Subject: Cables for 40G ports

Hello,

We fit out data-centre racks and need a 40G QSFP+ passive copper cable: a fixed cable with a plug at each end, joining switch and server ports in one rack or neighbouring racks. We expect to take 100,000 cables a year. Routes run to 2.5 m and turn at a radius of 40 mm. A whole cable should weigh under 300 g.

Technicians swap cables live, from the aisle, one-handed and without tools. The ports are stacked, so they need something to grip at least 50 mm in front of the cage. The rack door leaves 75 mm. Unlatching may take 30 N at most. A 125 N tug on the cable must neither free the plug nor reach its electrical joints. Expect 250 matings, at 0 to 70 °C. Cables arrive coiled, and the ties should serve again for slack.

Each cable carries four lanes each way at 10.3125 Gb/s, in 100 ohm pairs within 10%. The host reads an identity from each plug. Equipment must still pass EMC Class A.

The ports follow SFF-8436, in mm:
- Cage opening 18.65 x 8.8. The plug's nose is 18.35 x 8.5, each within 0.1, and 52.4 long.
- Stop face 4.2 behind the tip, in a roof recess at least 10.6 wide and 1.2 deep.
- Two side flaps, 0.25 thick and pressing with about 3.3 N each, catch 29.6 (within 0.1) behind the stop face.
- Contact edge 16.4 x 1.0, 38 contacts at 0.8 pitch, starting 2.5 ahead of the stop face, underside 2.25 above the nose's underside. It must stand a 60 N push.
- The host connector needs a space 18.2 wide, to 2.9 behind the stop face.
- Outside the cage, stiff parts stay within 3.4 above and 1.6 below the nose. Anything beyond must yield to a light touch.

Our suppliers cover machining, moulding, presswork, casting, extrusion, wire and spring work, circuit boards and finishing. We assemble and test in house.

Regards,
Rack Systems Purchasing

**Design reasoning**

Positions are in mm: x from the nose's tip, y from the centreline, z from the nose's underside.

**1. What the port decides**

The stop face is at x = 4.2 and the cage's flaps catch at x = 33.8. The loads are 125 N on the cable, 60 N on the card and 30 N on the release. Every plug piece is needed at least 200,000 times a year, which pays for dies and moulds.

The connector takes 18.2 of the nose's 18.35 width, so there can be no side walls beside it. Ahead of x = 7.3 the housing is mainly a roof lip with side rails above the connector and a 0.7 thick chin below it.

**2. Cable: eight 30 AWG pairs, 6.6 across, 3 m long**

Thicker conductors lose less signal. But at a least bend radius of five diameters, a cable over 8 mm fails the 40 mm turn. This one bends to 5 x 6.6 = 33 mm. Three metres leaves 0.5 m of slack on the longest route.

**3. Housing: two zinc shells, hooked and screwed**

- **Material.** The nose's width has a band of 0.2. A draft of 0.5° over 8.5 of height uses 2 x 8.5 x tan 0.5° = 0.15 of it, and 1° would use 0.30. Hot-chamber zinc casts at the small draft. Aluminium is lighter, but usually needs more draft and so machined sides. The mass limit leaves room for zinc.
- **Closing.** Beside the card the walls are under 0.9 thick, so no M2 screw fits at the front. The bottom shell has two hooks there instead, over ledges of the top shell. Two M2 x 10 screws close the rear, with 4.3 of thread engaged.
- **Preload.** The hooks are 0.04 tight, and the seam is eased ahead of x = 20, so the screws spring them shut.

**4. Holding: on the shells, not on the latch**

Catching the flaps on a moving latch piece would set 125 N against small return springs. Instead they drop behind fixed shoulders at x = 33.8, two on each side, one in each shell. Each is about 1.15 high. If the 0.25 flap covers their full height, bearing is 125 / (4 x 1.15 x 0.25) = 109 MPa, about half of zinc's yield.

**5. Releasing: a slider with two cams**

A hinged bail long enough to grip at 50 mm would swing through the port above. A straight pull needs no such room.

- **Slider.** One piece of 0.35 hard 301 stainless strip bridges the rear block and runs forward in side grooves. A cam at each arm's tip lies between the shoulders.
- **Cam.** At 20°, 2 mm of travel brings the crest to the shoulder. The flap, which rests 0.42 behind the shoulder's edge, is then about 0.26 clear of it, or 0.16 when it presses the arm against the shells. A 10° cam would need 4 mm of travel. A 45° cam would need more than twice the push.
- **Cage entry.** The cams' tips turn in by 5°, below the shells' sides, so they pass the cage's mouth. Ears hold the arms in against the springs' off-centre push.
- **Springs.** Two stainless coils, 1.6 across in 0.25 wire, have a rate of 0.76 N/mm each. Compressed 1.7 at home and 3.7 when pulled, they give 2.6 and 5.6 N together. They work down to 6 mm, against about 5 mm solid.
- **Force.** The springs and cams need 5.6 + 2 x 3.3 x (tan 28.5° + 0.15) = 10 N at a friction of 0.15. With rubbing in the grooves I estimate 12 to 13 N.

**6. Grip: a supple strap**

A flat strap would leave less than 3 mm above the cable, too little for fingers. This one rises at 16° and has 13.5 mm under its end. It passes the 3.4 height limit, so it has to be supple: polyurethane, 16 wide and 1.3 thick. I estimate that 0.2 N lays it flat. Its root is moulded round the slider's stepped, pierced tail, flush with the bridge.

**7. Card and pairs**

Eight 1.8 wide pairs in one row need 14.4. The latch pockets leave 15.35 between them before any wall, so four pairs go to each face of the card.

The receive pairs change faces on the card, so one card and one uncrossed fan serve both ends. The card is drawn bare. It is to carry the identity memory, coupling capacitors and contacts of three lengths, so that ground connects first, then power, then signals.

Keys in the bottom shell fill two side notches and take the insertion push: 60 / (2 x 0.4 x 0.95) = 79 MPa where the flat faces of key and notch meet.

**8. Cable pull and shield**

Clamping the jacket at a friction of 0.3 would take 125 / (2 x 0.3) = 208 N of squeeze on the pairs, and would upset their impedance. Instead, soft PVC is moulded onto the jacket and the folded-back braid, with a flange in a groove of both shells. The flat part of the flange's rear face, about 29 mm², bears 125 / 29 = 4.3 MPa. The braid's bond would see 125 / (π x 7 x 3) = 1.9 MPa if it worked alone.

Two ribs in each shell squeeze copper tape on the braid by 0.2 a side. A lip laps the seam.

**9. Making**

- **Shells:** zinc die castings, tumbled and nickel plated. The top shell needs two side slides for its hook pockets, and drilled, tapped holes. The bottom shell needs no slides, and its screw holes are cored.
- **Slider:** progressive die, then tumbling and a bonded dry-film coating. This asks for one thickness, bend radii of 1.4 and reliefs beside the spring lugs.
- **Tab and strain relief:** insert moulding, on the slider and on the cable.
- **Springs:** automatic coiling and stress relief.
- **Card:** four-layer glass-epoxy, made in panels.
- **Bought:** cable, screws with thread lock, copper tape, encapsulant and hook-and-loop straps, which can be used again.

**10. Assembly**

1. Strip the cable, fold back the braid, mould the strain reliefs and wind the tape.
2. Solder the pairs to the cards and encapsulate the joints.
3. Seat card and flange in the bottom shell.
4. Lay the top shell on its roof. Slide the slider on, with its tab already moulded, tilted by 10°, and swing it in. Press in the springs. The latch is now captive and in view.
5. Hook the nose, swing the top shell shut and drive two screws from below.
6. Test the lanes, code the memories, then coil and strap.

**11. Check against the brief**

| Target | Verdict |
|---|---|
| 2.5 m route, 40 mm turn | Met: 3 m, 33 mm. Loss over 3 m to be tested |
| Under 300 g | Estimate 245 g, to be weighed |
| Live swap, one hand, no tools | One hand, no tools: met by one straight pull. Live: open until the contacts' three lengths are drawn, then tested |
| Grip at 50 mm, door at 75 mm | Met: strap ends 63 out; 67 when straight and pulled. The cable, turned at 40 from the boot's end, reaches 21.6 + 40 + 3.3 = 65 |
| Unlatching, 30 N | Estimate 12 to 13 N, to be tested |
| 125 N tug | To be tested, above all with the PVC at 70 °C |
| 60 N on the card | To be tested: 79 MPa if the drafted keys bear over their full height |
| 250 matings, 0 to 70 °C | To be tested |
| Reusable ties | Met: hook-and-loop, 80 and 100 long, for a bundle about 48 in girth |
| Four lanes each way, 100 ohm within 10% | Lanes to be tested. Estimate 94 ohm in the tracks, but 82 over 1.5 mm of soldered pads, which misses the least 90. The card's ground layers must be opened under the pads; the openings' size and the crosstalk through them are to be worked out |
| Identity | Open: the card's memory is not drawn. It must be placed and wired, then tested |
| EMC Class A | To be tested with the slider coated, as the film may insulate it from cage and shells |
| Nose section | Width missed, to be redrawn and then measured: 8.5 high and 18.38 wide at the roof, but the belly just misses the least 18.25: 18.35 - 2 x 5.95 x tan 0.5° = 18.246. The shells must be drawn about 0.03 wider |
| Nose length 52.4 | Met: both slopes start 0.35 behind it, as their blends are 0.34 long. Slopes from 52.4 on would miss by 0.1, as the blends would make the nose higher than its band from 52.3 on |
| Stop recess, flap shoulders | Recess met: 14.9 x 1.3. Shoulders to be measured: 29.6 within 0.05 on the flat faces as drawn, but play between the shells adds to it |
| Contact edge, connector space | Met in size: 16.4 x 1.0, starting 2.5 ahead within 0.1 of play; clear to 3.1 behind the stop face; underside at 2.25. The 38 contacts are still to be drawn: 19 a face take 18 x 0.8 = 14.4 between outer centres |
| 1.6 below | Met: 1.5 |
| 3.4 above | Met as drawn: 3.1 at its nominal height, and 3.35 at the tab's root when the strap lifts the slider's rear: 0.15 of play and 0.1 of tilt. Whether the 0.05 left covers the tolerances of bends and castings is to be worked out. A bridge at 3.4 would miss by 0.25. The tab's root is 1.35 thick, which clears the rear block by 0.25 |
| Soft beyond that | Estimate 0.2 N, to be tested |

Weak spots, all still open:

- The release depends on its lubricant. Fully degreased, I estimate 35 to 47 N, which fails. So the slider gets a bonded dry-film coating, of a kind that solvents leave in place. Its push and wear over 250 pulls are to be tested.
- A yank far above 30 N may yield the slider locally at the root of its corner. A stiffer tab would make this worse. The load at which it yields is to be worked out, and the root widened if a hand can reach it.
- The nose's draft uses most of the width band, so the shells must be widened as above and the first castings measured.
- The hooks' 0.04 preload needs hook and ledge held closely to the seam. Their bands of 0.05 each can use it all up, so the bands must shrink or the bite grow.

Open points; all hold up the model's release:

- Card openings, contacts, memory and capacitors, until worked out and tested. The model below doesn't have them yet.
- Slider coating, until tested.
- Nose width and hook preload, until redrawn.
- Slider's yield load and its height tolerances, until worked out.

design.py (build123d, millimetres) builds the pieces and their assembly, and ends with product, the parts list, where each made piece names the folder of its shop programs. Its other words: bodies: what moves as one, the first standing still; joins: how the copies of a body hold; joints: a tree, each at 0 in the pose drawn; flexible: thin and springy; stops: copies that meet at the end of a range; springs: their two ends; cables: drawn only; order: each copy with the way it comes from, and how far; show: about six seconds of the product at work; in_place: wound, tied or threaded where it sits; limbs: a latch, tab or flap that bends as part of its piece; yearly: how many are made in a year; spec: the ratings, loads, sizes and flows of such a product; turn: leaves its place by turning; tools: tool points with their payload; tolerances: datums, sizes and fits that matter, by piece.

FILE: design.py
"""40G QSFP+ passive copper cable, about 3 m long, coiled and strapped."""
from functools import cache
from math import atan, cos, degrees, radians, sin, sqrt, tan

from build123d import *


# A plug's frame: x from the nose's tip toward the cable, y across, z up from the nose's underside.
# SFF-8436 QSFP module: section, stop recess, latch shoulders, room for the connector, and card
width, height, nose = 18.35, 8.5, 52.4
stop, recess_w, recess_d = 4.2, 15, 1.3
shoulder, axis_z = stop + 29.6, height / 2
mouth, rail_z, lip_z, lead_in = 7.3, 5.25, 6.2, 0.6
chin_x, chin_w, chin_t = 1.5, 13.6, 0.7
card_x, card_z, card_w, card_t, card_bevel, pad_pitch = stop - 2.5, 2.25, 16.4, 1, 0.3, 0.8

# Shells
length, belly, hump, deck = 67, -1.5, 11.2, 10
slope_x, belly_x, ramp_end, hump_end, edge_r, rear_r = nose + 0.35, 53.75, 54.35, 62.5, 0.3, 1  # the slopes' blends, 0.34 long, stay behind the nose
label_x, label_w, label_d = (55.3, 61.5), 15.6, 0.2
window_x, window_y = (2.3, 3.9), (5.6, 7.2)
screw_x, screw_y, screw_d, screw_l, head_d = 58, 5.8, 2, 10, 4.5
outer_draft, inner_draft = 0.5, 2
corner_r, play, gap = 0.4, 0.15, 0.1
floor, ceiling, hump_ceiling, seam_z = 0.9, 7.3, 9.6, 7.2
hook_x, hook_bite, hook_band, rock_x = 6.2, 0.04, 0.05, 20  # the seam is eased ahead of rock_x, so the screws spring the hooks tight with 35 N
swing, flare, bulkhead_t, track_room = 0.25, 0.25, 1.2, 0.3
break_d, break_l, chin_bevel = 0.35, 1.2, (1, 0.45)
card_end, notch_x, notch_l, notch_d = 28, 24, 2.2, 1
room_y, neck_x, neck_y, lap_t = 6.2, 42.5, 4.7, 0.65
saddle_x, saddle_d, saddle_rib, pinch_h, pinch_angle = 55.5, 7.2, 1.2, 1.5, 25
groove_x, groove_y, groove_h = (61, 64.5), 6.4, 4.85
screw_hole, tap_drill, tap_depth, drill_depth = (2.6, 2.3), 1.6, 4.9, 5.5
card_top, wall_y, ledge_y, hook_z = card_z + card_t, card_w / 2 + gap, card_w / 2 - notch_d, lip_z - hook_bite

# Latch slider; SFF-8436 allows 3.4 above the nose
sheet, stroke = 0.35, 2
bend_r = 4 * sheet
arm_y, arm_z, finger_z = (width - gap) / 2, (2.25, 6.25), (3.4, 5.1)
finger_x, crest_x, arm_x, joggle_x, dip, cam_angle = 29.2, 31.8, 35.1, 38.8, 1, 20
plate_x, plate_z, plate_lean, heel_x, heel_z, heel_end, block_z = 55, 9.6, 0.2, 62.5, 4.75, 66.5, 3.5
bridge_x, bridge_z = (63.5, 68), height + 3.1  # the strap can lift the slider's rear by 0.25
tip_angle = 5  # the cam's tip turns in below the shell's side, and leads into the cage
ear_x, ear_z, ear_play = (35.8, 37.8), 7.1, 0.05  # the springs splay the arms, and the ears hold them in
lug_x, lug_y, relief_w, relief_d, pip_l, pip_w = (44, 46), 5.75, 0.5, 1.9, 2, 0.7
step_x, step_d, step_angle, tail_end, tail_w = 68.7, 0.5, 30, 73.4, 14.2
key_x, key_ys, key_l, key_w, key_r = 71.75, (-4.4, 0, 4.4), 1.5, 3.2, 0.4
cam_run, step_run = dip / tan(radians(cam_angle)), step_d / tan(radians(step_angle))
tip_drop = (crest_x - finger_x) * tan(radians(tip_angle))
groove_floor = arm_y - sheet - gap
pocket_floor, land_y = groove_floor - dip, groove_floor - tip_drop

# Return springs
spring_d, spring_wire, spring_coils, spring_free, spring_l = 1.6, 0.25, 18, 9.7, 8
spring_y, spring_z, seat_x, keeper_w = 6.6, arm_z[1] - sheet / 2, lug_x[1] + spring_l, 1.2

# Pull tab, about the rear edge of the bridge; its stiff root is flush with the bridge, and 0.2 N lays the supple strap flat
tab_at = Pos(bridge_x[1], 0, bridge_z)
tab_l, tab_w, tab_t, tab_r, tab_lip, tab_knee, knee_r = 39, 16, 1.3, 3, 0.8, 10, 20
tab_rise = 16
tab_root, tab_under, tab_taper = (1.3, 6), sheet + 2 * step_d, 1

# The cable's ends
cable_d, boot_d, boot_end = 6.6, 8.6, 74
jacket_x, tape_x, tape_d, flange_y = 54.5, (54.7, 60.7), saddle_d + 0.4, 5.7
braid_d, braid_end = 7, 64
pair_w, pair_t, wire_d, pair_ys, pair_levels = 1.8, 1, 0.25, (2, 4.4), (1.6, 0.55)
wire_x, wire_bend, strip_x = 22.4, 23.4, 24.6
resin_x, resin_w, resin_z = (21.2, 29.2), 11.6, (1.15, 4.7)

coil_at, coil_a, coil_b, laps, lay = Pos(173, 176) * Rot(Z=-9), 113, 155, 3, cable_d + gap
strap_angles, strap_w, strap_t, strap_tail, tail_angle = (-76, 174), 12, 1.2, 16, 60
plugs = [Rot(Y=degrees(atan(belly / (belly_x - chin_x - chin_bevel[0])))) * Pos(Z=-0.07), Pos(-7.8, 49.5, 22.4) * Rot(Z=68) * Rot(X=-144)]


def prism(plane, points, start, end):
    """A polygon on the plane, drawn out between two offsets."""
    with BuildPart() as body:
        with BuildSketch(plane.offset(start)):
            Polygon(*points, align=None)
        extrude(amount=end - start, dir=plane.z_dir)
    return body.part


def sideways(points, y0=-width, y1=width):
    """A side outline (x, z), from y0 to y1."""
    return prism(Plane.XZ, points, -y1, -y0)


def lengthways(y, z0, z1, draft, x0, x1):
    """A bar from x0 to x1, y to each side at z0, that widens upward by the draft."""
    top = y + (z1 - z0) * tan(radians(draft))
    return prism(Plane.YZ, [(-y, z0), (y, z0), (top, z1), (-top, z1)], x0, x1)


def drafted(xs, ys, z0, z1, r=0, end_r=0, draft=inner_draft):
    """A rib or pocket that narrows from z0 to its end at z1."""
    with BuildPart() as body:
        with BuildSketch(Plane.XY.offset(z0)):
            with Locations((sum(xs) / 2, sum(ys) / 2)):
                Rectangle(xs[1] - xs[0], ys[1] - ys[0])
        extrude(amount=z1 - z0, taper=draft)
        if r:
            fillet([e for e in body.edges() if e.bounding_box().size.Z > 0.01], r)
        if end_r:
            fillet(body.faces().sort_by(Axis.Z)[-1 if z1 > z0 else 0].edges(), end_r)
    return body.part


def pocket(xs, ys, z):
    """A drafted pocket in a shell's parting face, by its sizes at its end at z."""
    more = abs(z - axis_z) * tan(radians(inner_draft))
    return drafted((xs[0] - more, xs[1] + more), (ys[0] - more, ys[1] + more), axis_z, z)


def rod(d, x0, x1):
    """A cylinder on the cable's axis."""
    return Solid.make_cylinder(d / 2, x1 - x0, Plane((x0, 0, axis_z), (0, 1, 0), (1, 0, 0)))


def both(shape):
    return [shape, shape.mirror(Plane.XZ)]


def span(y):
    return -y, y


@cache
def envelope():
    """The outside of the closed shells, at its nominal width along the top of the slider's arms."""
    rear_lean = (deck - belly) * tan(radians(2 * outer_draft))
    with BuildPart() as body:
        add(sideways([(0, 0), (slope_x, 0), (belly_x, belly), (length - rear_lean, belly), (length, deck), (hump_end, deck),
                      (hump_end - gap, hump), (ramp_end, hump), (slope_x, height), (0, height)]))
        fillet(body.edges().filter_by(Axis.Y).group_by(Axis.Z)[0].sort_by(Axis.X)[-1], rear_r)
        fillet(body.edges().filter_by(Axis.Y).filter_by_position(Axis.X, nose - 1, ramp_end + 1), 2 * edge_r)
        add(lengthways(width / 2 - (arm_z[1] + 2) * tan(radians(outer_draft)), -2, bridge_z, outer_draft, -1, length + 1), mode=Mode.INTERSECT)
        fillet([e for e in body.edges() if abs(e.center().Y) > arm_y - play and 0 < e.center().X < hump_end - 1], edge_r)
    return body.part


def rooms(seat, z, seam, more=0):
    """The hollow for card and pairs, from the card's seat and the seam to the roof or floor at z; wider by more behind the card."""
    return [drafted((mouth + bulkhead_t, card_end + 2 * play), span(ledge_y), seat, z, corner_r, edge_r),
            drafted((card_end - 2, neck_x + more), span(room_y + more), seam, z, corner_r, edge_r),
            drafted((neck_x - 2, saddle_x), span(neck_y + more), seam, z, corner_r, edge_r)]


def cable_seats(up):
    """Two ribs that bite the shield tape, flared so that they pinch none into the seam; the flange's groove; an exit that grips the boot."""
    return [rod(saddle_d, saddle_x - 1, groove_x[0] + 1), rod(tape_d + 2 * gap, saddle_x + saddle_rib, groove_x[0] - saddle_rib),
            drafted((saddle_x - 1, groove_x[0] + 1), span(tape_d / 2 + play), axis_z, axis_z + up * pinch_h, draft=pinch_angle),
            drafted(groove_x, span(groove_y), axis_z, axis_z + up * groove_h, corner_r, edge_r), rod(boot_d - gap, groove_x[1] - 1, length + 1)]


def breaks(x=shoulder, z0=arm_z[0] - play, z1=arm_z[1] + play):
    """Side edges that face the cage's flaps are broken, so that a flap which the cam has lifted slips over them."""
    y = width / 2
    return both(prism(Plane.XY, [(x, y - break_d), (x, y + gap), (x - break_l, y + gap)], z0, z1))


def at_screws(profile):
    """A hole of this half section (r, z) at each screw."""
    with BuildPart() as hole:
        with BuildSketch(Plane.XZ):
            Polygon((0, profile[0][1]), *profile, align=None)
        revolve(axis=Axis.Z)
    return both(Pos(screw_x, screw_y) * hole.part)


def top_casting():
    toe, groove_top, end, root, tip = mouth - gap, arm_z[1] + play, length + 1, seam_z + gap, card_top + gap
    tongue_y = wall_y + (root - card_z) * tan(radians(inner_draft)) - gap
    slot_x, slot_y = (ear_x[0] - 2 * flare, ear_x[1] + stroke + 2 * flare), arm_y - dip + ear_play
    with BuildPart() as shell:
        # roof, nose rails and the upper latch shoulders
        add(sideways([(-1, rail_z), (toe - swing, rail_z), (toe, lip_z), (toe, root), (rock_x, seam_z), (finger_x - 2 * gap, seam_z), (finger_x - gap, rail_z),
                      (shoulder - gap / 2, rail_z), (shoulder, groove_top), (end, groove_top), (end, bridge_z), (-1, bridge_z)]))
        # recesses for the slider's side plates, whose front ends are its home stop, and flared slots for its ears; behind the hump the recesses open upward for the bridge
        add(both(sideways([(plate_x - plate_lean, arm_z[1]), (plate_x, plate_z), (plate_x, plate_z + play), (hump_end, plate_z + play),
                           (hump_end, deck + gap), (end, deck + gap), (end, arm_z[1])], pocket_floor)), mode=Mode.SUBTRACT)
        add(both(drafted(slot_x, (room_y, slot_y), ear_z + play, groove_top, draft=-inner_draft)), mode=Mode.SUBTRACT)
        add(both(drafted(slot_x, (room_y, slot_y + flare), groove_top, groove_top + 2 * flare, draft=30)), mode=Mode.SUBTRACT)
        # tongues: the long front one centres the shells and keeps the card down; the others back the slider and seat on the bottom shell, whose seam a lip laps
        for xs, y, zs, draft in (((mouth - 1, mouth + 1), wall_y - gap, (root, rail_z), 1), ((mouth, card_end), tongue_y, (root, tip), inner_draft),
                                 ((card_end - 1, end), pocket_floor, (root, axis_z), 1), ((finger_x, crest_x), land_y, (rail_z, axis_z), 1),
                                 ((lug_x[1] + stroke, end), groove_floor, (plate_z + play, axis_z), 1)):
            add(drafted(xs, span(y), *zs, draft=draft))
        add(drafted((card_end - 1, neck_x + lap_t), span(room_y + lap_t), axis_z, tip, corner_r))
        add(drafted((neck_x, saddle_x - corner_r - gap), span(neck_y + lap_t), axis_z, tip))
        add(envelope(), mode=Mode.INTERSECT)
        add([*rooms(card_top, ceiling, card_top), *cable_seats(1), *breaks(), *breaks(toe, axis_z, lip_z)], mode=Mode.SUBTRACT)
        # the hump is cored before the saddle and between its two ribs
        add(drafted((ramp_end - 0.3, saddle_x), span(neck_y), card_top, hump_ceiling, corner_r, edge_r), mode=Mode.SUBTRACT)
        add(drafted((saddle_x + saddle_rib, groove_x[0] - saddle_rib), span(saddle_d / 2), axis_z, hump_ceiling, corner_r, edge_r), mode=Mode.SUBTRACT)
        # room for the slider's lugs, which ends at a second rear stop, and the troughs whose ends seat the springs
        add(both(pocket((lug_x[0] - sheet, lug_x[1] + stroke + gap / 2), (lug_y - 2 * gap, groove_floor), groove_top)), mode=Mode.SUBTRACT)
        add(both(pocket((lug_x[1] - 2 * gap, seat_x), [spring_y + y for y in span(spring_d / 2 + gap)], spring_z + spring_d / 2 + gap)), mode=Mode.SUBTRACT)
        # nose: stop recess, room for the connector and the tracks, windows, lead-ins
        add(drafted((-2, stop), span(recess_w / 2), height, height - recess_d, edge_r), mode=Mode.SUBTRACT)
        add(drafted((-2, mouth), span(recess_w / 2), rail_z, lip_z, corner_r), mode=Mode.SUBTRACT)
        add(drafted((mouth - 1, mouth + 2), span(ledge_y - track_room), card_top, card_top + track_room), mode=Mode.SUBTRACT)
        add(both(drafted(window_x, window_y, height - recess_d, lip_z, edge_r)), mode=Mode.SUBTRACT)
        add([sideways([(0, z), (lead_in, z), (0, z + up * lead_in)]) for z, up in ((height, -1), (rail_z, 1))], mode=Mode.SUBTRACT)
        add(both(prism(Plane.XY, [(0, width / 2 + gap - lead_in), (2 * lead_in, width / 2 + gap), (0, width / 2 + gap)], 0, height)), mode=Mode.SUBTRACT)
        # pockets for the bottom shell's hooks, with room to swing shut, and the label field
        add(both(drafted((hook_x - play, toe), (wall_y - gap, width), lip_z, seam_z + swing, draft=0)), mode=Mode.SUBTRACT)
        add(drafted(label_x, span(label_w / 2), hump, hump - label_d, corner_r, draft=10), mode=Mode.SUBTRACT)
    return shell.part


def make_top_shell():
    thread_end, drill_end = axis_z + tap_depth, axis_z + drill_depth
    with BuildPart() as shell:
        add(top_casting())
        add(at_screws([(screw_d / 2, axis_z), (screw_d / 2, thread_end), (tap_drill / 2, thread_end), (tap_drill / 2, drill_end),
                       (0, drill_end + 0.3 * tap_drill)]), mode=Mode.SUBTRACT)  # M2, blind
    return shell.part


def screw_holes():
    """Cored clearance holes with their countersinks."""
    sink = head_d + gap
    return at_screws([(sink / 2, belly), (screw_hole[0] / 2, belly + (sink - screw_hole[0]) / 2), (screw_hole[1] / 2, axis_z), (0, axis_z)])


def make_bottom_shell():
    groove_z, notch_z, wall_end, dip_end = arm_z[0] - play, finger_z[0] - play, finger_x - swing, joggle_x + cam_run + stroke
    with BuildPart() as shell:
        # tray, with a ramped hook at the front of each side wall
        add(sideways([(mouth + gap, belly), (mouth, hook_z), (hook_x + 2 * swing, hook_z), (hook_x, hook_z + swing), (hook_x, seam_z),
                      (wall_end - gap, seam_z), (wall_end, axis_z), (length, axis_z), (length, belly)]))
        add(envelope(), mode=Mode.INTERSECT)
        add(lengthways(wall_y, card_z, height, inner_draft, 0, shoulder) - drafted((card_end + 2 * play, length), span(width), 0, axis_z, draft=1), mode=Mode.SUBTRACT)
        add([*rooms(card_z, floor, axis_z, lap_t + gap), *cable_seats(-1), *breaks()], mode=Mode.SUBTRACT)
        add(drafted((mouth - 1, mouth + 2), span(ledge_y - track_room), card_z, card_z - track_room), mode=Mode.SUBTRACT)
        # chin with its lead-in, keys for the card's notches, and keepers under the springs
        add(sideways([(chin_x, chin_bevel[1]), (chin_x + chin_bevel[0], 0), (mouth + 0.5, 0), (mouth + 0.5, chin_t), (chin_x, chin_t)], *span(chin_w / 2)))
        add(both(drafted((notch_x - notch_l / 2 + gap, notch_x + notch_l / 2 - gap), (ledge_y + gap, wall_y + 0.6), card_z, card_top - gap / 2, 0.5)))
        add(both(drafted((lug_x[1] + 2 * play, seat_x - 2 * play), [spring_y + y for y in span(keeper_w / 2)], axis_z, spring_z - spring_d / 2 - play, corner_r)))
        # lands that bear the cams' tips; notches for the cams; latch pockets behind the shoulders; arm grooves, which end at the slider's rear stop; slots behind them
        for xs, y, z in (((wall_end, shoulder), land_y, notch_z), ((crest_x, shoulder + 1), pocket_floor, notch_z), ((shoulder, dip_end), pocket_floor, groove_z),
                         ((joggle_x, heel_x + stroke), groove_floor, groove_z), ((heel_x, length), pocket_floor, block_z)):
            add(both(pocket(xs, (y, width), z)), mode=Mode.SUBTRACT)
        # the walls' edges lead in between the arms
        for xs, y in (((shoulder, dip_end), pocket_floor), ((joggle_x, heel_x + 1), groove_floor)):
            add(both(drafted(xs, (y - flare, width + 1), axis_z, axis_z - 2 * flare, draft=30)), mode=Mode.SUBTRACT)
        add(screw_holes(), mode=Mode.SUBTRACT)
    return shell.part


def arm_outline():
    """One arm of the slider from the side, up to its bend into the bridge."""
    bend_z, relief_z, (low, high) = bridge_z - sheet - bend_r, arm_z[1] - relief_d, arm_z
    return [(finger_x, finger_z[0]), (arm_x, finger_z[0]), (arm_x, low), (heel_x, low), (heel_x, heel_z), (heel_end, heel_z),
            (bridge_x[1], plate_z), (bridge_x[1], bend_z), (bridge_x[0], bend_z), (bridge_x[0], plate_z), (plate_x, plate_z), (plate_x - plate_lean, high),
            (lug_x[1] + relief_w, high), (lug_x[1] + relief_w, relief_z), (lug_x[0] - relief_w, relief_z), (lug_x[0] - relief_w, high),
            (ear_x[1], high), (ear_x[1], ear_z), (ear_x[0], ear_z), (ear_x[0], high), (arm_x, high), (arm_x, finger_z[1]), (finger_x, finger_z[1])]


def strip(plane, points, start, end):
    """Bent sheet along a middle line on the plane, drawn out between two offsets."""
    with BuildPart() as body:
        with BuildSketch(plane.offset(start)):
            with BuildLine() as middle:
                FilletPolyline(*points, radius=bend_r + sheet / 2)
            trace(middle.edges(), line_width=sheet)
        extrude(amount=end - start, dir=plane.z_dir)
    return body.part


@cache
def make_latch_slider():
    y, top = arm_y - sheet / 2, bridge_z - sheet / 2
    with BuildPart() as slider:
        # an arm: the cam at its tip, and the dip into which the cage's flap falls
        add(strip(Plane.XY, [(finger_x, y - tip_drop), (crest_x, y), (crest_x + cam_run, y - dip), (joggle_x, y - dip), (joggle_x + cam_run, y), (bridge_x[1], y)], 0, bridge_z))
        with BuildSketch(Plane.XZ) as outline:
            Polygon(*arm_outline(), align=None)
            fillet([v for v in outline.vertices() if v.Y < plate_z + gap], 2 * gap)
        extrude(amount=-width, mode=Mode.INTERSECT)
        # the spring's lug with a pip for its bore, the other arm, and the bridge
        add(strip(Plane.YZ, [(lug_y, spring_z), (y, spring_z), (y, arm_z[0])], *lug_x))
        with BuildSketch(Plane.XY.offset(spring_z)):
            with Locations((lug_x[1], spring_y)):
                RectangleRounded(2 * pip_l, pip_w, 2 * gap)
        extrude(amount=sheet / 2, both=True)
        mirror(about=Plane.XZ)
        add(strip(Plane.YZ, [(-y, plate_z), (-y, top), (y, top), (y, plate_z)], *bridge_x))
        # the tail steps down into the tab's root; the step and three windows key it
        add(strip(Plane.XZ, [(bridge_x[1], top), (step_x, top), (step_x + step_run, top - step_d), (tail_end, top - step_d)], *span(tail_w / 2)))
        with BuildSketch(Plane.XY.offset(bridge_z)):
            with Locations([(key_x, y) for y in key_ys]):
                RectangleRounded(key_l, key_w, key_r)
        extrude(amount=-tab_under, mode=Mode.SUBTRACT)
    return slider.part


def on_tab(along, below=0):
    """A point (x, z) along the strap from its knee, below its top face."""
    a = radians(tab_rise)
    return tab_knee + along * cos(a) + below * sin(a), along * sin(a) - below * cos(a)


def tab_blank():
    front, under_knee = bridge_x[0] - bridge_x[1] - tab_lip, (tab_knee + tab_t * tan(radians(tab_rise / 2)), -tab_t)
    with BuildPart() as tab:
        # the root round the slider's tail, and the strap
        add(sideways([(0, -tab_under), (tab_root[1], -tab_under), (tab_root[1] + tab_taper, -tab_t), under_knee, on_tab(tab_l, tab_t), on_tab(tab_l), on_tab(0),
                      (tab_root[0], 0), (tab_root[0], -sheet), (0, -sheet)], *span(tab_w / 2)))
        fillet([e for e in tab.edges() if e.center().X > on_tab(tab_l - 1)[0] and e.length < tab_w / 2], tab_r)
        fillet([e for e in tab.edges().filter_by(Axis.Y) if abs(e.center().X - tab_knee) < 1], knee_r)
        fillet([e for e in max(tab.faces(), key=lambda f: f.area * f.normal_at().Z).edges() if e.center().X > 2 * tab_knee], edge_r)
        add(drafted((front, 0), span(arm_y - sheet - bend_r), 0, -tab_under, draft=0))
    return tab.part


def make_pull_tab():
    with BuildPart() as tab:
        add(tab_blank())
        add(tab_at.inverse() * make_latch_slider(), mode=Mode.SUBTRACT)
    return tab.part


def make_return_spring():
    with BuildPart() as spring:
        with BuildSketch():
            Circle(spring_d / 2)
            Circle(spring_d / 2 - spring_wire, mode=Mode.SUBTRACT)
        extrude(amount=spring_l)
    return spring.part


def card_outline():
    """The card from above, with x from its leading edge."""
    with BuildSketch() as outline:
        Rectangle(card_end - card_x, card_w, align=(Align.MIN, Align.CENTER))
        with Locations([(notch_x - card_x, y) for y in span(card_w / 2)]):
            RectangleRounded(notch_l, 2 * notch_d, 0.5, mode=Mode.SUBTRACT)
    return outline.sketch


def make_paddle_card():
    with BuildPart() as card:
        extrude(card_outline(), amount=card_t)
        chamfer(card.edges().filter_by(Axis.Y).group_by(Axis.X)[0], card_bevel)
    return card.part

def make_strain_relief():
    """Moulded into the end of the folded-back braid, so that a pull passes from braid and jacket to the flange."""
    with BuildPart() as boot:
        add(rod(boot_d, groove_x[1] - 1, boot_end))
        fillet(boot.edges().sort_by(Axis.X)[-1], 0.5)
        add([drafted(groove_x, span(flange_y), axis_z, axis_z + up * (groove_h - gap), 0.6, 0.5) for up in (1, -1)])
        add([rod(cable_d, jacket_x, boot_end), rod(braid_d, jacket_x, braid_end)], mode=Mode.SUBTRACT)
    return boot.part


def sleeve(d, bore, x0, x1):
    with BuildPart() as body:
        add(rod(d, x0, x1))
        add(rod(bore, x0, x1), mode=Mode.SUBTRACT)
    return body.part


def make_braid():
    """The cable's braid, folded back over the jacket."""
    return sleeve(braid_d, cable_d, jacket_x, braid_end)

def make_shield_tape():
    """The foil wound on the braid, before the saddle's ribs squeeze it."""
    return sleeve(tape_d, braid_d, *tape_x)


def make_cable_end():
    """The jacket, from where it is stripped to the boot's end."""
    with BuildPart() as end:
        add(rod(cable_d, jacket_x, boot_end))
    return end.part


def run(points, radius, w, t):
    """A wire or a pair, w by t, that starts along x and follows the points."""
    with BuildPart() as body:
        with BuildLine():
            FilletPolyline(*points, radius=radius)
        with BuildSketch(Plane(points[0], (0, 1, 0), (1, 0, 0))):
            SlotOverall(w, t) if w > t else Circle(t / 2)
        sweep()
    return body.part


@cache
def make_twinax_pairs():
    """Eight pairs fan out of the jacket, four to each face of the card; conductors and drains lie in the solder of its pads.
    No pair crosses: the far plug sees this fan mirrored in y, and the card puts each receive lane at the mirror place of its transmit lane."""
    packed, runs = (pair_w + gap) / 2, []
    for up in (1, -1):
        z, pad_z = (card_z + card_t / 2 + up * (card_t + size - 0.06) / 2 for size in (pair_t, wire_d))
        for y, level in zip(pair_ys, pair_levels):
            end_z = axis_z + up * level
            runs.append(run([(strip_x, y, z), (resin_x[1] + 2.5, y, z), (neck_x - 5, y, end_z), (neck_x - 3, y, end_z),
                             (jacket_x - 3, packed, end_z), (jacket_x - 0.5, packed, end_z)], 6, pair_w, pair_t))
            # the drain lies toward the card's middle, between the transmit and the receive pairs
            for pad, core in ((-pad_pitch / 2, -pad_pitch / 2), (pad_pitch / 2, pad_pitch / 2), (-1.5 * pad_pitch, play - pair_w / 2)):
                runs.append(run([(wire_x, y + pad, pad_z), (wire_bend, y + pad, pad_z), (strip_x - 0.3, y + core, z), (strip_x + 0.3, y + core, z)],
                                0.5, wire_d, wire_d))
    with BuildPart() as pairs:
        add(rod(cable_d - 0.8, jacket_x - 1, jacket_x))
        add([side for one in runs for side in both(one)])
    return pairs.part


def make_encapsulant():
    """Cured in a clear silicone nest, which sets its outside."""
    with BuildPart() as resin:
        add(drafted(resin_x, span(resin_w / 2), *resin_z, 1, 0.8))
        add([Pos(card_x, 0, card_z) * make_paddle_card(), make_twinax_pairs()], mode=Mode.SUBTRACT)
    return resin.part


def make_screw():
    """ISO 10642 M2 x 10."""
    r = screw_d / 2
    with BuildPart() as screw:
        with BuildSketch(Plane.XZ):
            Polygon((0, 0), (head_d / 2, 0), (r, r - head_d / 2), (r, 0.2 - screw_l), (r - 0.2, -screw_l), (0, -screw_l), align=None)
        revolve(axis=Axis.Z)
        with BuildSketch():
            RegularPolygon(1.3 / 2, 6, major_radius=False)
        extrude(amount=-0.9, mode=Mode.SUBTRACT)
    return screw.part


def make_strap(tail=0):
    inside = lay + cable_d
    with BuildPart() as strap:
        with BuildSketch():
            with Locations((0, inside / 2 + strap_t)):
                RectangleRounded(inside + 2 * strap_t, inside + 2 * strap_t, cable_d / 2 + strap_t)
                RectangleRounded(inside, inside, cable_d / 2, mode=Mode.SUBTRACT)
        extrude(amount=strap_w / 2, both=True)
        if tail:
            with BuildSketch(Plane.XZ * Rot(Z=tail_angle)):
                with Locations((tail / 2, 0)):
                    RectangleRounded(tail + strap_w / 2, strap_w, 4)
            extrude(amount=-strap_t)
    return strap.part


def at(place, *point):
    return (place * Pos(*point)).position


def way(place, *vector):
    return at(place, *vector) - place.position


def on_coil(angle):
    """A plane across the coil's bundle: origin on the floor, x outward, y up."""
    a = radians(angle)
    out = way(coil_at, coil_b * cos(a), coil_a * sin(a), 0).normalized()
    return Plane(at(coil_at, coil_a * cos(a), coil_b * sin(a), 0), out, out.cross(Vector(0, 0, 1)))


def in_coil(turned):
    """The cable's axis so many degrees past the first strap. Four turns lie two by two, and change places once a lap."""
    lap, angle = divmod(turned, 360)
    back = strap_angles[1] - strap_angles[0]
    in_front = max(angle - back, 0) / (360 - back)
    twist = radians(45 * cos(radians(180 * in_front)))
    slack = sin(radians(180 * (in_front or angle / back))) ** 2
    reach, place = lay / sqrt(2), twist - radians(90 * (lap + 1))
    return on_coil(strap_angles[0] + turned).from_local_coords(
        (reach * cos(place) * (1 + slack * (angle < back)), reach * (sin(place) + cos(twist)) + cable_d / 2 + strap_t * (1 - slack)))


def cable_route():
    """Points and directions from one plug, round the coil, to the other."""
    turns = range(0, 360 * laps + strap_angles[1] - strap_angles[0] + 1, 10)
    return [*[["plugs", at(plugs[0], x, 0, axis_z), way(plugs[0], 1, 0, 0)] for x in (jacket_x, boot_end)],
            *[["plugs", in_coil(a), (in_coil(a + 1) - in_coil(a)).normalized()] for a in turns],
            *[["plugs", at(plugs[1], x, 0, axis_z), way(plugs[1], -1, 0, 0)] for x in (boot_end, jacket_x)]]


if __name__ == "__main__":
    top, bottom, screw = make_top_shell(), make_bottom_shell(), make_screw()
    slider, tab, spring = make_latch_slider(), make_pull_tab(), make_return_spring()
    card, pairs, resin = make_paddle_card(), make_twinax_pairs(), make_encapsulant()
    end, braid, relief, tape = make_cable_end(), make_braid(), make_strain_relief(), make_shield_tape()
    assembly = Compound(children=[
        *[place * top for place in plugs],  # Top shell
        *[place * bottom for place in plugs],  # Bottom shell
        *[place * Pos(screw_x, y, belly + gap / 2) * Rot(X=180) * screw for place in plugs for y in span(screw_y)],  # Screw
        *[place * slider for place in plugs],  # Latch slider
        *[place * tab_at * tab for place in plugs],  # Pull tab
        *[place * Pos(lug_x[1], y, spring_z) * Rot(Y=90) * spring for place in plugs for y in span(spring_y)],  # Return spring
        *[place * Pos(card_x, 0, card_z) * card for place in plugs],  # Paddle card
        *[place * pairs for place in plugs],  # Twinax pairs
        *[place * resin for place in plugs],  # Encapsulant
        *[place * end for place in plugs],  # Cable end
        *[place * braid for place in plugs],  # Braid
        *[place * relief for place in plugs],  # Strain relief
        *[place * tape for place in plugs],  # Shield tape
        on_coil(strap_angles[0]).location * make_strap(strap_tail),  # Long strap-1
        on_coil(strap_angles[1]).location * make_strap(),  # Strap-1
    ])

twinax, black = "8-pair 30 AWG twinax cable, 100 ohm, with foil, braid and PVC jacket, 6.6 x 3 m", "#26282a plastic"
ends = list(enumerate(plugs, 1))
product = {
    "name": "40G QSFP+ passive copper cable",
    "yearly": 100000,
    "pieces": {
        "Top shell": {"folder": "top_shell", "material": "zinc", "finish": "nickel"},
        "Bottom shell": {"folder": "bottom_shell", "material": "zinc", "finish": "nickel"},
        "Latch slider": {"folder": "latch_slider", "material": "stainless spring steel 301", "finish": "blackened steel"},  # the dark look of its bonded dry-film coating
        "Pull tab": {"folder": "pull_tab", "material": "TPU", "finish": "#2a9a3c plastic"},
        "Return spring": {"folder": "return_spring", "material": "stainless steel 304", "finish": "stainless steel"},
        "Paddle card": {"folder": "paddle_card", "material": "FR4"},
        "Strain relief": {"folder": "strain_relief", "material": "PVC", "finish": black},  # soft, flame-retardant cable grade
        "Screw": {"bought": "ISO10642 M2x10, thread lock patch", "finish": "blackened steel"},
        "Cable end": {"bought": twinax, "material": "PVC", "finish": black, "grams": 1},
        "Twinax pairs": {"bought": twinax, "material": "copper", "finish": "aluminium", "grams": 1},
        "Braid": {"bought": twinax, "material": "copper", "finish": "tin", "grams": 0.1},
        "Shield tape": {"bought": "copper foil tape 6 wide, wound on the folded-back braid", "material": "copper", "finish": "copper", "grams": 0.2, "flexible": True},
        "Encapsulant": {"bought": "dual-cure resin, UV and moisture", "material": "resin", "finish": "#c99a3c plastic", "grams": 0.3},
        "Strap": {"bought": "hook-and-loop tape 12 wide, cut to 80", "material": "fabric", "finish": "black fabric", "grams": 0.4},
        "Long strap": {"bought": "hook-and-loop tape 12 wide, cut to 100", "material": "fabric", "finish": "black fabric", "grams": 0.5},
    },
    "bodies": {"plugs": ["Bottom shell-1"], **{f"latch {n}": [f"Latch slider-{n}", f"Pull tab-{n}"] for n, _ in ends}},
    "joins": [[f"{a}-{n}", f"{b}-{n}", how] for n, _ in ends for a, b, how in (
        ("Pull tab", "Latch slider", "overmould"), ("Strain relief", "Cable end", "overmould"), ("Strain relief", "Braid", "overmould"), ("Shield tape", "Braid", "glue"),
        ("Shield tape", "Top shell", "clamp"), ("Shield tape", "Bottom shell", "clamp"), ("Twinax pairs", "Paddle card", "solder"), ("Encapsulant", "Paddle card", "glue"))],
    "joints": [{"name": f"release {n}", "type": "slide", "on": "plugs", "moves": f"latch {n}", "at": at(p, plate_x, 0, axis_z), "axis": way(p, 1, 0, 0),
                "range": [0, stroke]} for n, p in ends],
    "limbs": [{"name": f"strap {n}", "of": f"Pull tab-{n}", "box": [[tab_knee, -tab_w, -tab_under], [tab_knee + tab_l, tab_w, tab_l]],
               "at": at(p * tab_at, tab_knee, 0, -tab_t / 2), "axis": way(p, 0, 1, 0), "range": [0, tab_rise]} for n, p in ends],
    "stops": [{"joint": f"release {n}", "at": travel, "between": [f"Latch slider-{n}", f"{shell} shell-{n}"]}
              for n, _ in ends for travel, shell in ((0, "Top"), (stroke, "Bottom"))],
    "springs": [{"copy": f"Return spring-{2 * n - 1 + k}", "from": [f"latch {n}", at(p, lug_x[1], y, spring_z)], "to": ["plugs", at(p, seat_x, y, spring_z)]}
                for n, p in ends for k, y in enumerate(span(spring_y))],
    "cables": [{"d": cable_d, "finish": black, "through": cable_route()}],
    "order": [step for n, p in ends for step in (
        {"put": [f"Cable end-{n}", f"Braid-{n}", f"Twinax pairs-{n}"], "from": way(p, 1, 0, 0), "travel": 20},
        {"put": [f"Strain relief-{n}"], "from": way(p, 1, 0, 0), "travel": 15},  # moulded in place on the jacket
        {"put": [f"Shield tape-{n}"], "in_place": "wound"},
        {"put": [f"Paddle card-{n}"], "from": way(p, -1, 0, 0), "travel": 12},
        {"put": [f"Encapsulant-{n}"], "in_place": "poured"},
        {"put": [f"Bottom shell-{n}"], "from": way(p, 0, 0, -1), "travel": 12},
        # the tab is moulded in place on its slider
        {"group": f"pull {n}", "steps": [{"put": [f"Latch slider-{n}"]}, {"put": [f"Pull tab-{n}"], "from": way(p, 1, 0, 0), "travel": 12}]},
        # the whole latch goes into the upturned lid, in view: the slider slides on tilted and swings in, then each spring is set on its pip and pressed into its trough
        {"group": f"lid {n}", "steps": [
            {"put": [f"Top shell-{n}"]},
            {"put": [f"@pull {n}"], "turn": {"at": at(p, bridge_x[0] - tab_lip, 0, bridge_z - tab_under), "axis": way(p, 0, -1, 0), "angle": 10}, "path": [way(p, 40, 0, 0)]},
            {"put": [f"Return spring-{2 * n - 1}", f"Return spring-{2 * n}"], "from": way(p, 0, 0, -1), "travel": 8}]},
        {"put": [f"@lid {n}"], "turn": {"at": at(p, mouth - gap, 0, lip_z), "axis": way(p, 0, -1, 0), "angle": 12}, "path": [way(p, -1.4, 0, 0), way(p, 0, 0, 10)]},
        {"put": [f"Screw-{2 * n - 1}", f"Screw-{2 * n}"], "from": way(p, 0, 0, -1), "travel": 12})] + [
        # the closed plugs are tested, and their memories coded through the card edge, before the coil is tied
        {"put": ["Strap-1", "Long strap-1"], "in_place": "tied"}],
    "show": [{"move": {f"release {n}": travel, f"strap {n}": tab_rise * travel / stroke}, "seconds": seconds}
             for n, _ in ends for travel, seconds in ((stroke, 1), (0, 0.5)) * 2],
    # each hook and its ledge are held to the seam that they draw shut
    "tolerances": {f"{shell} shell": {"datums": [[rock_x + 2, arm_y - sheet, seam_z]], "features": [{"at": [mouth - 2 * swing, wall_y + 2 * play, z], "place": hook_band}]}
                   for shell, z in (("Top", lip_z), ("Bottom", hook_z))},
    "spec": {"mates": [[f"Top shell-{n}", "QSFP module"] for n, _ in ends],
             "swap": {"pull": way(plugs[0], 1, 0, 0), "grip": "Pull tab-1", "release": "release 1", "tools": False},
             "loads": [{"joint": "release 1", "newtons": 30}, {"on": "Strain relief-1", "newtons": 125, "way": way(plugs[0], 1, 0, 0)},
                       {"on": "Paddle card-1", "newtons": 60, "way": way(plugs[0], 1, 0, 0)},
                       *[{"on": f"{shell} shell-1", "newtons": 125 / 2, "way": way(plugs[0], -1, 0, 0), "at": at(plugs[0], shoulder, groove_floor, z)}
                         for shell, z in (("Top", arm_z[1] - 0.5), ("Bottom", arm_z[0] + 0.5))]],
             "volts": 3.3, "watts": 0.02, "celsius": [-40, 85]},  # in store; 0 to 70 in use
}
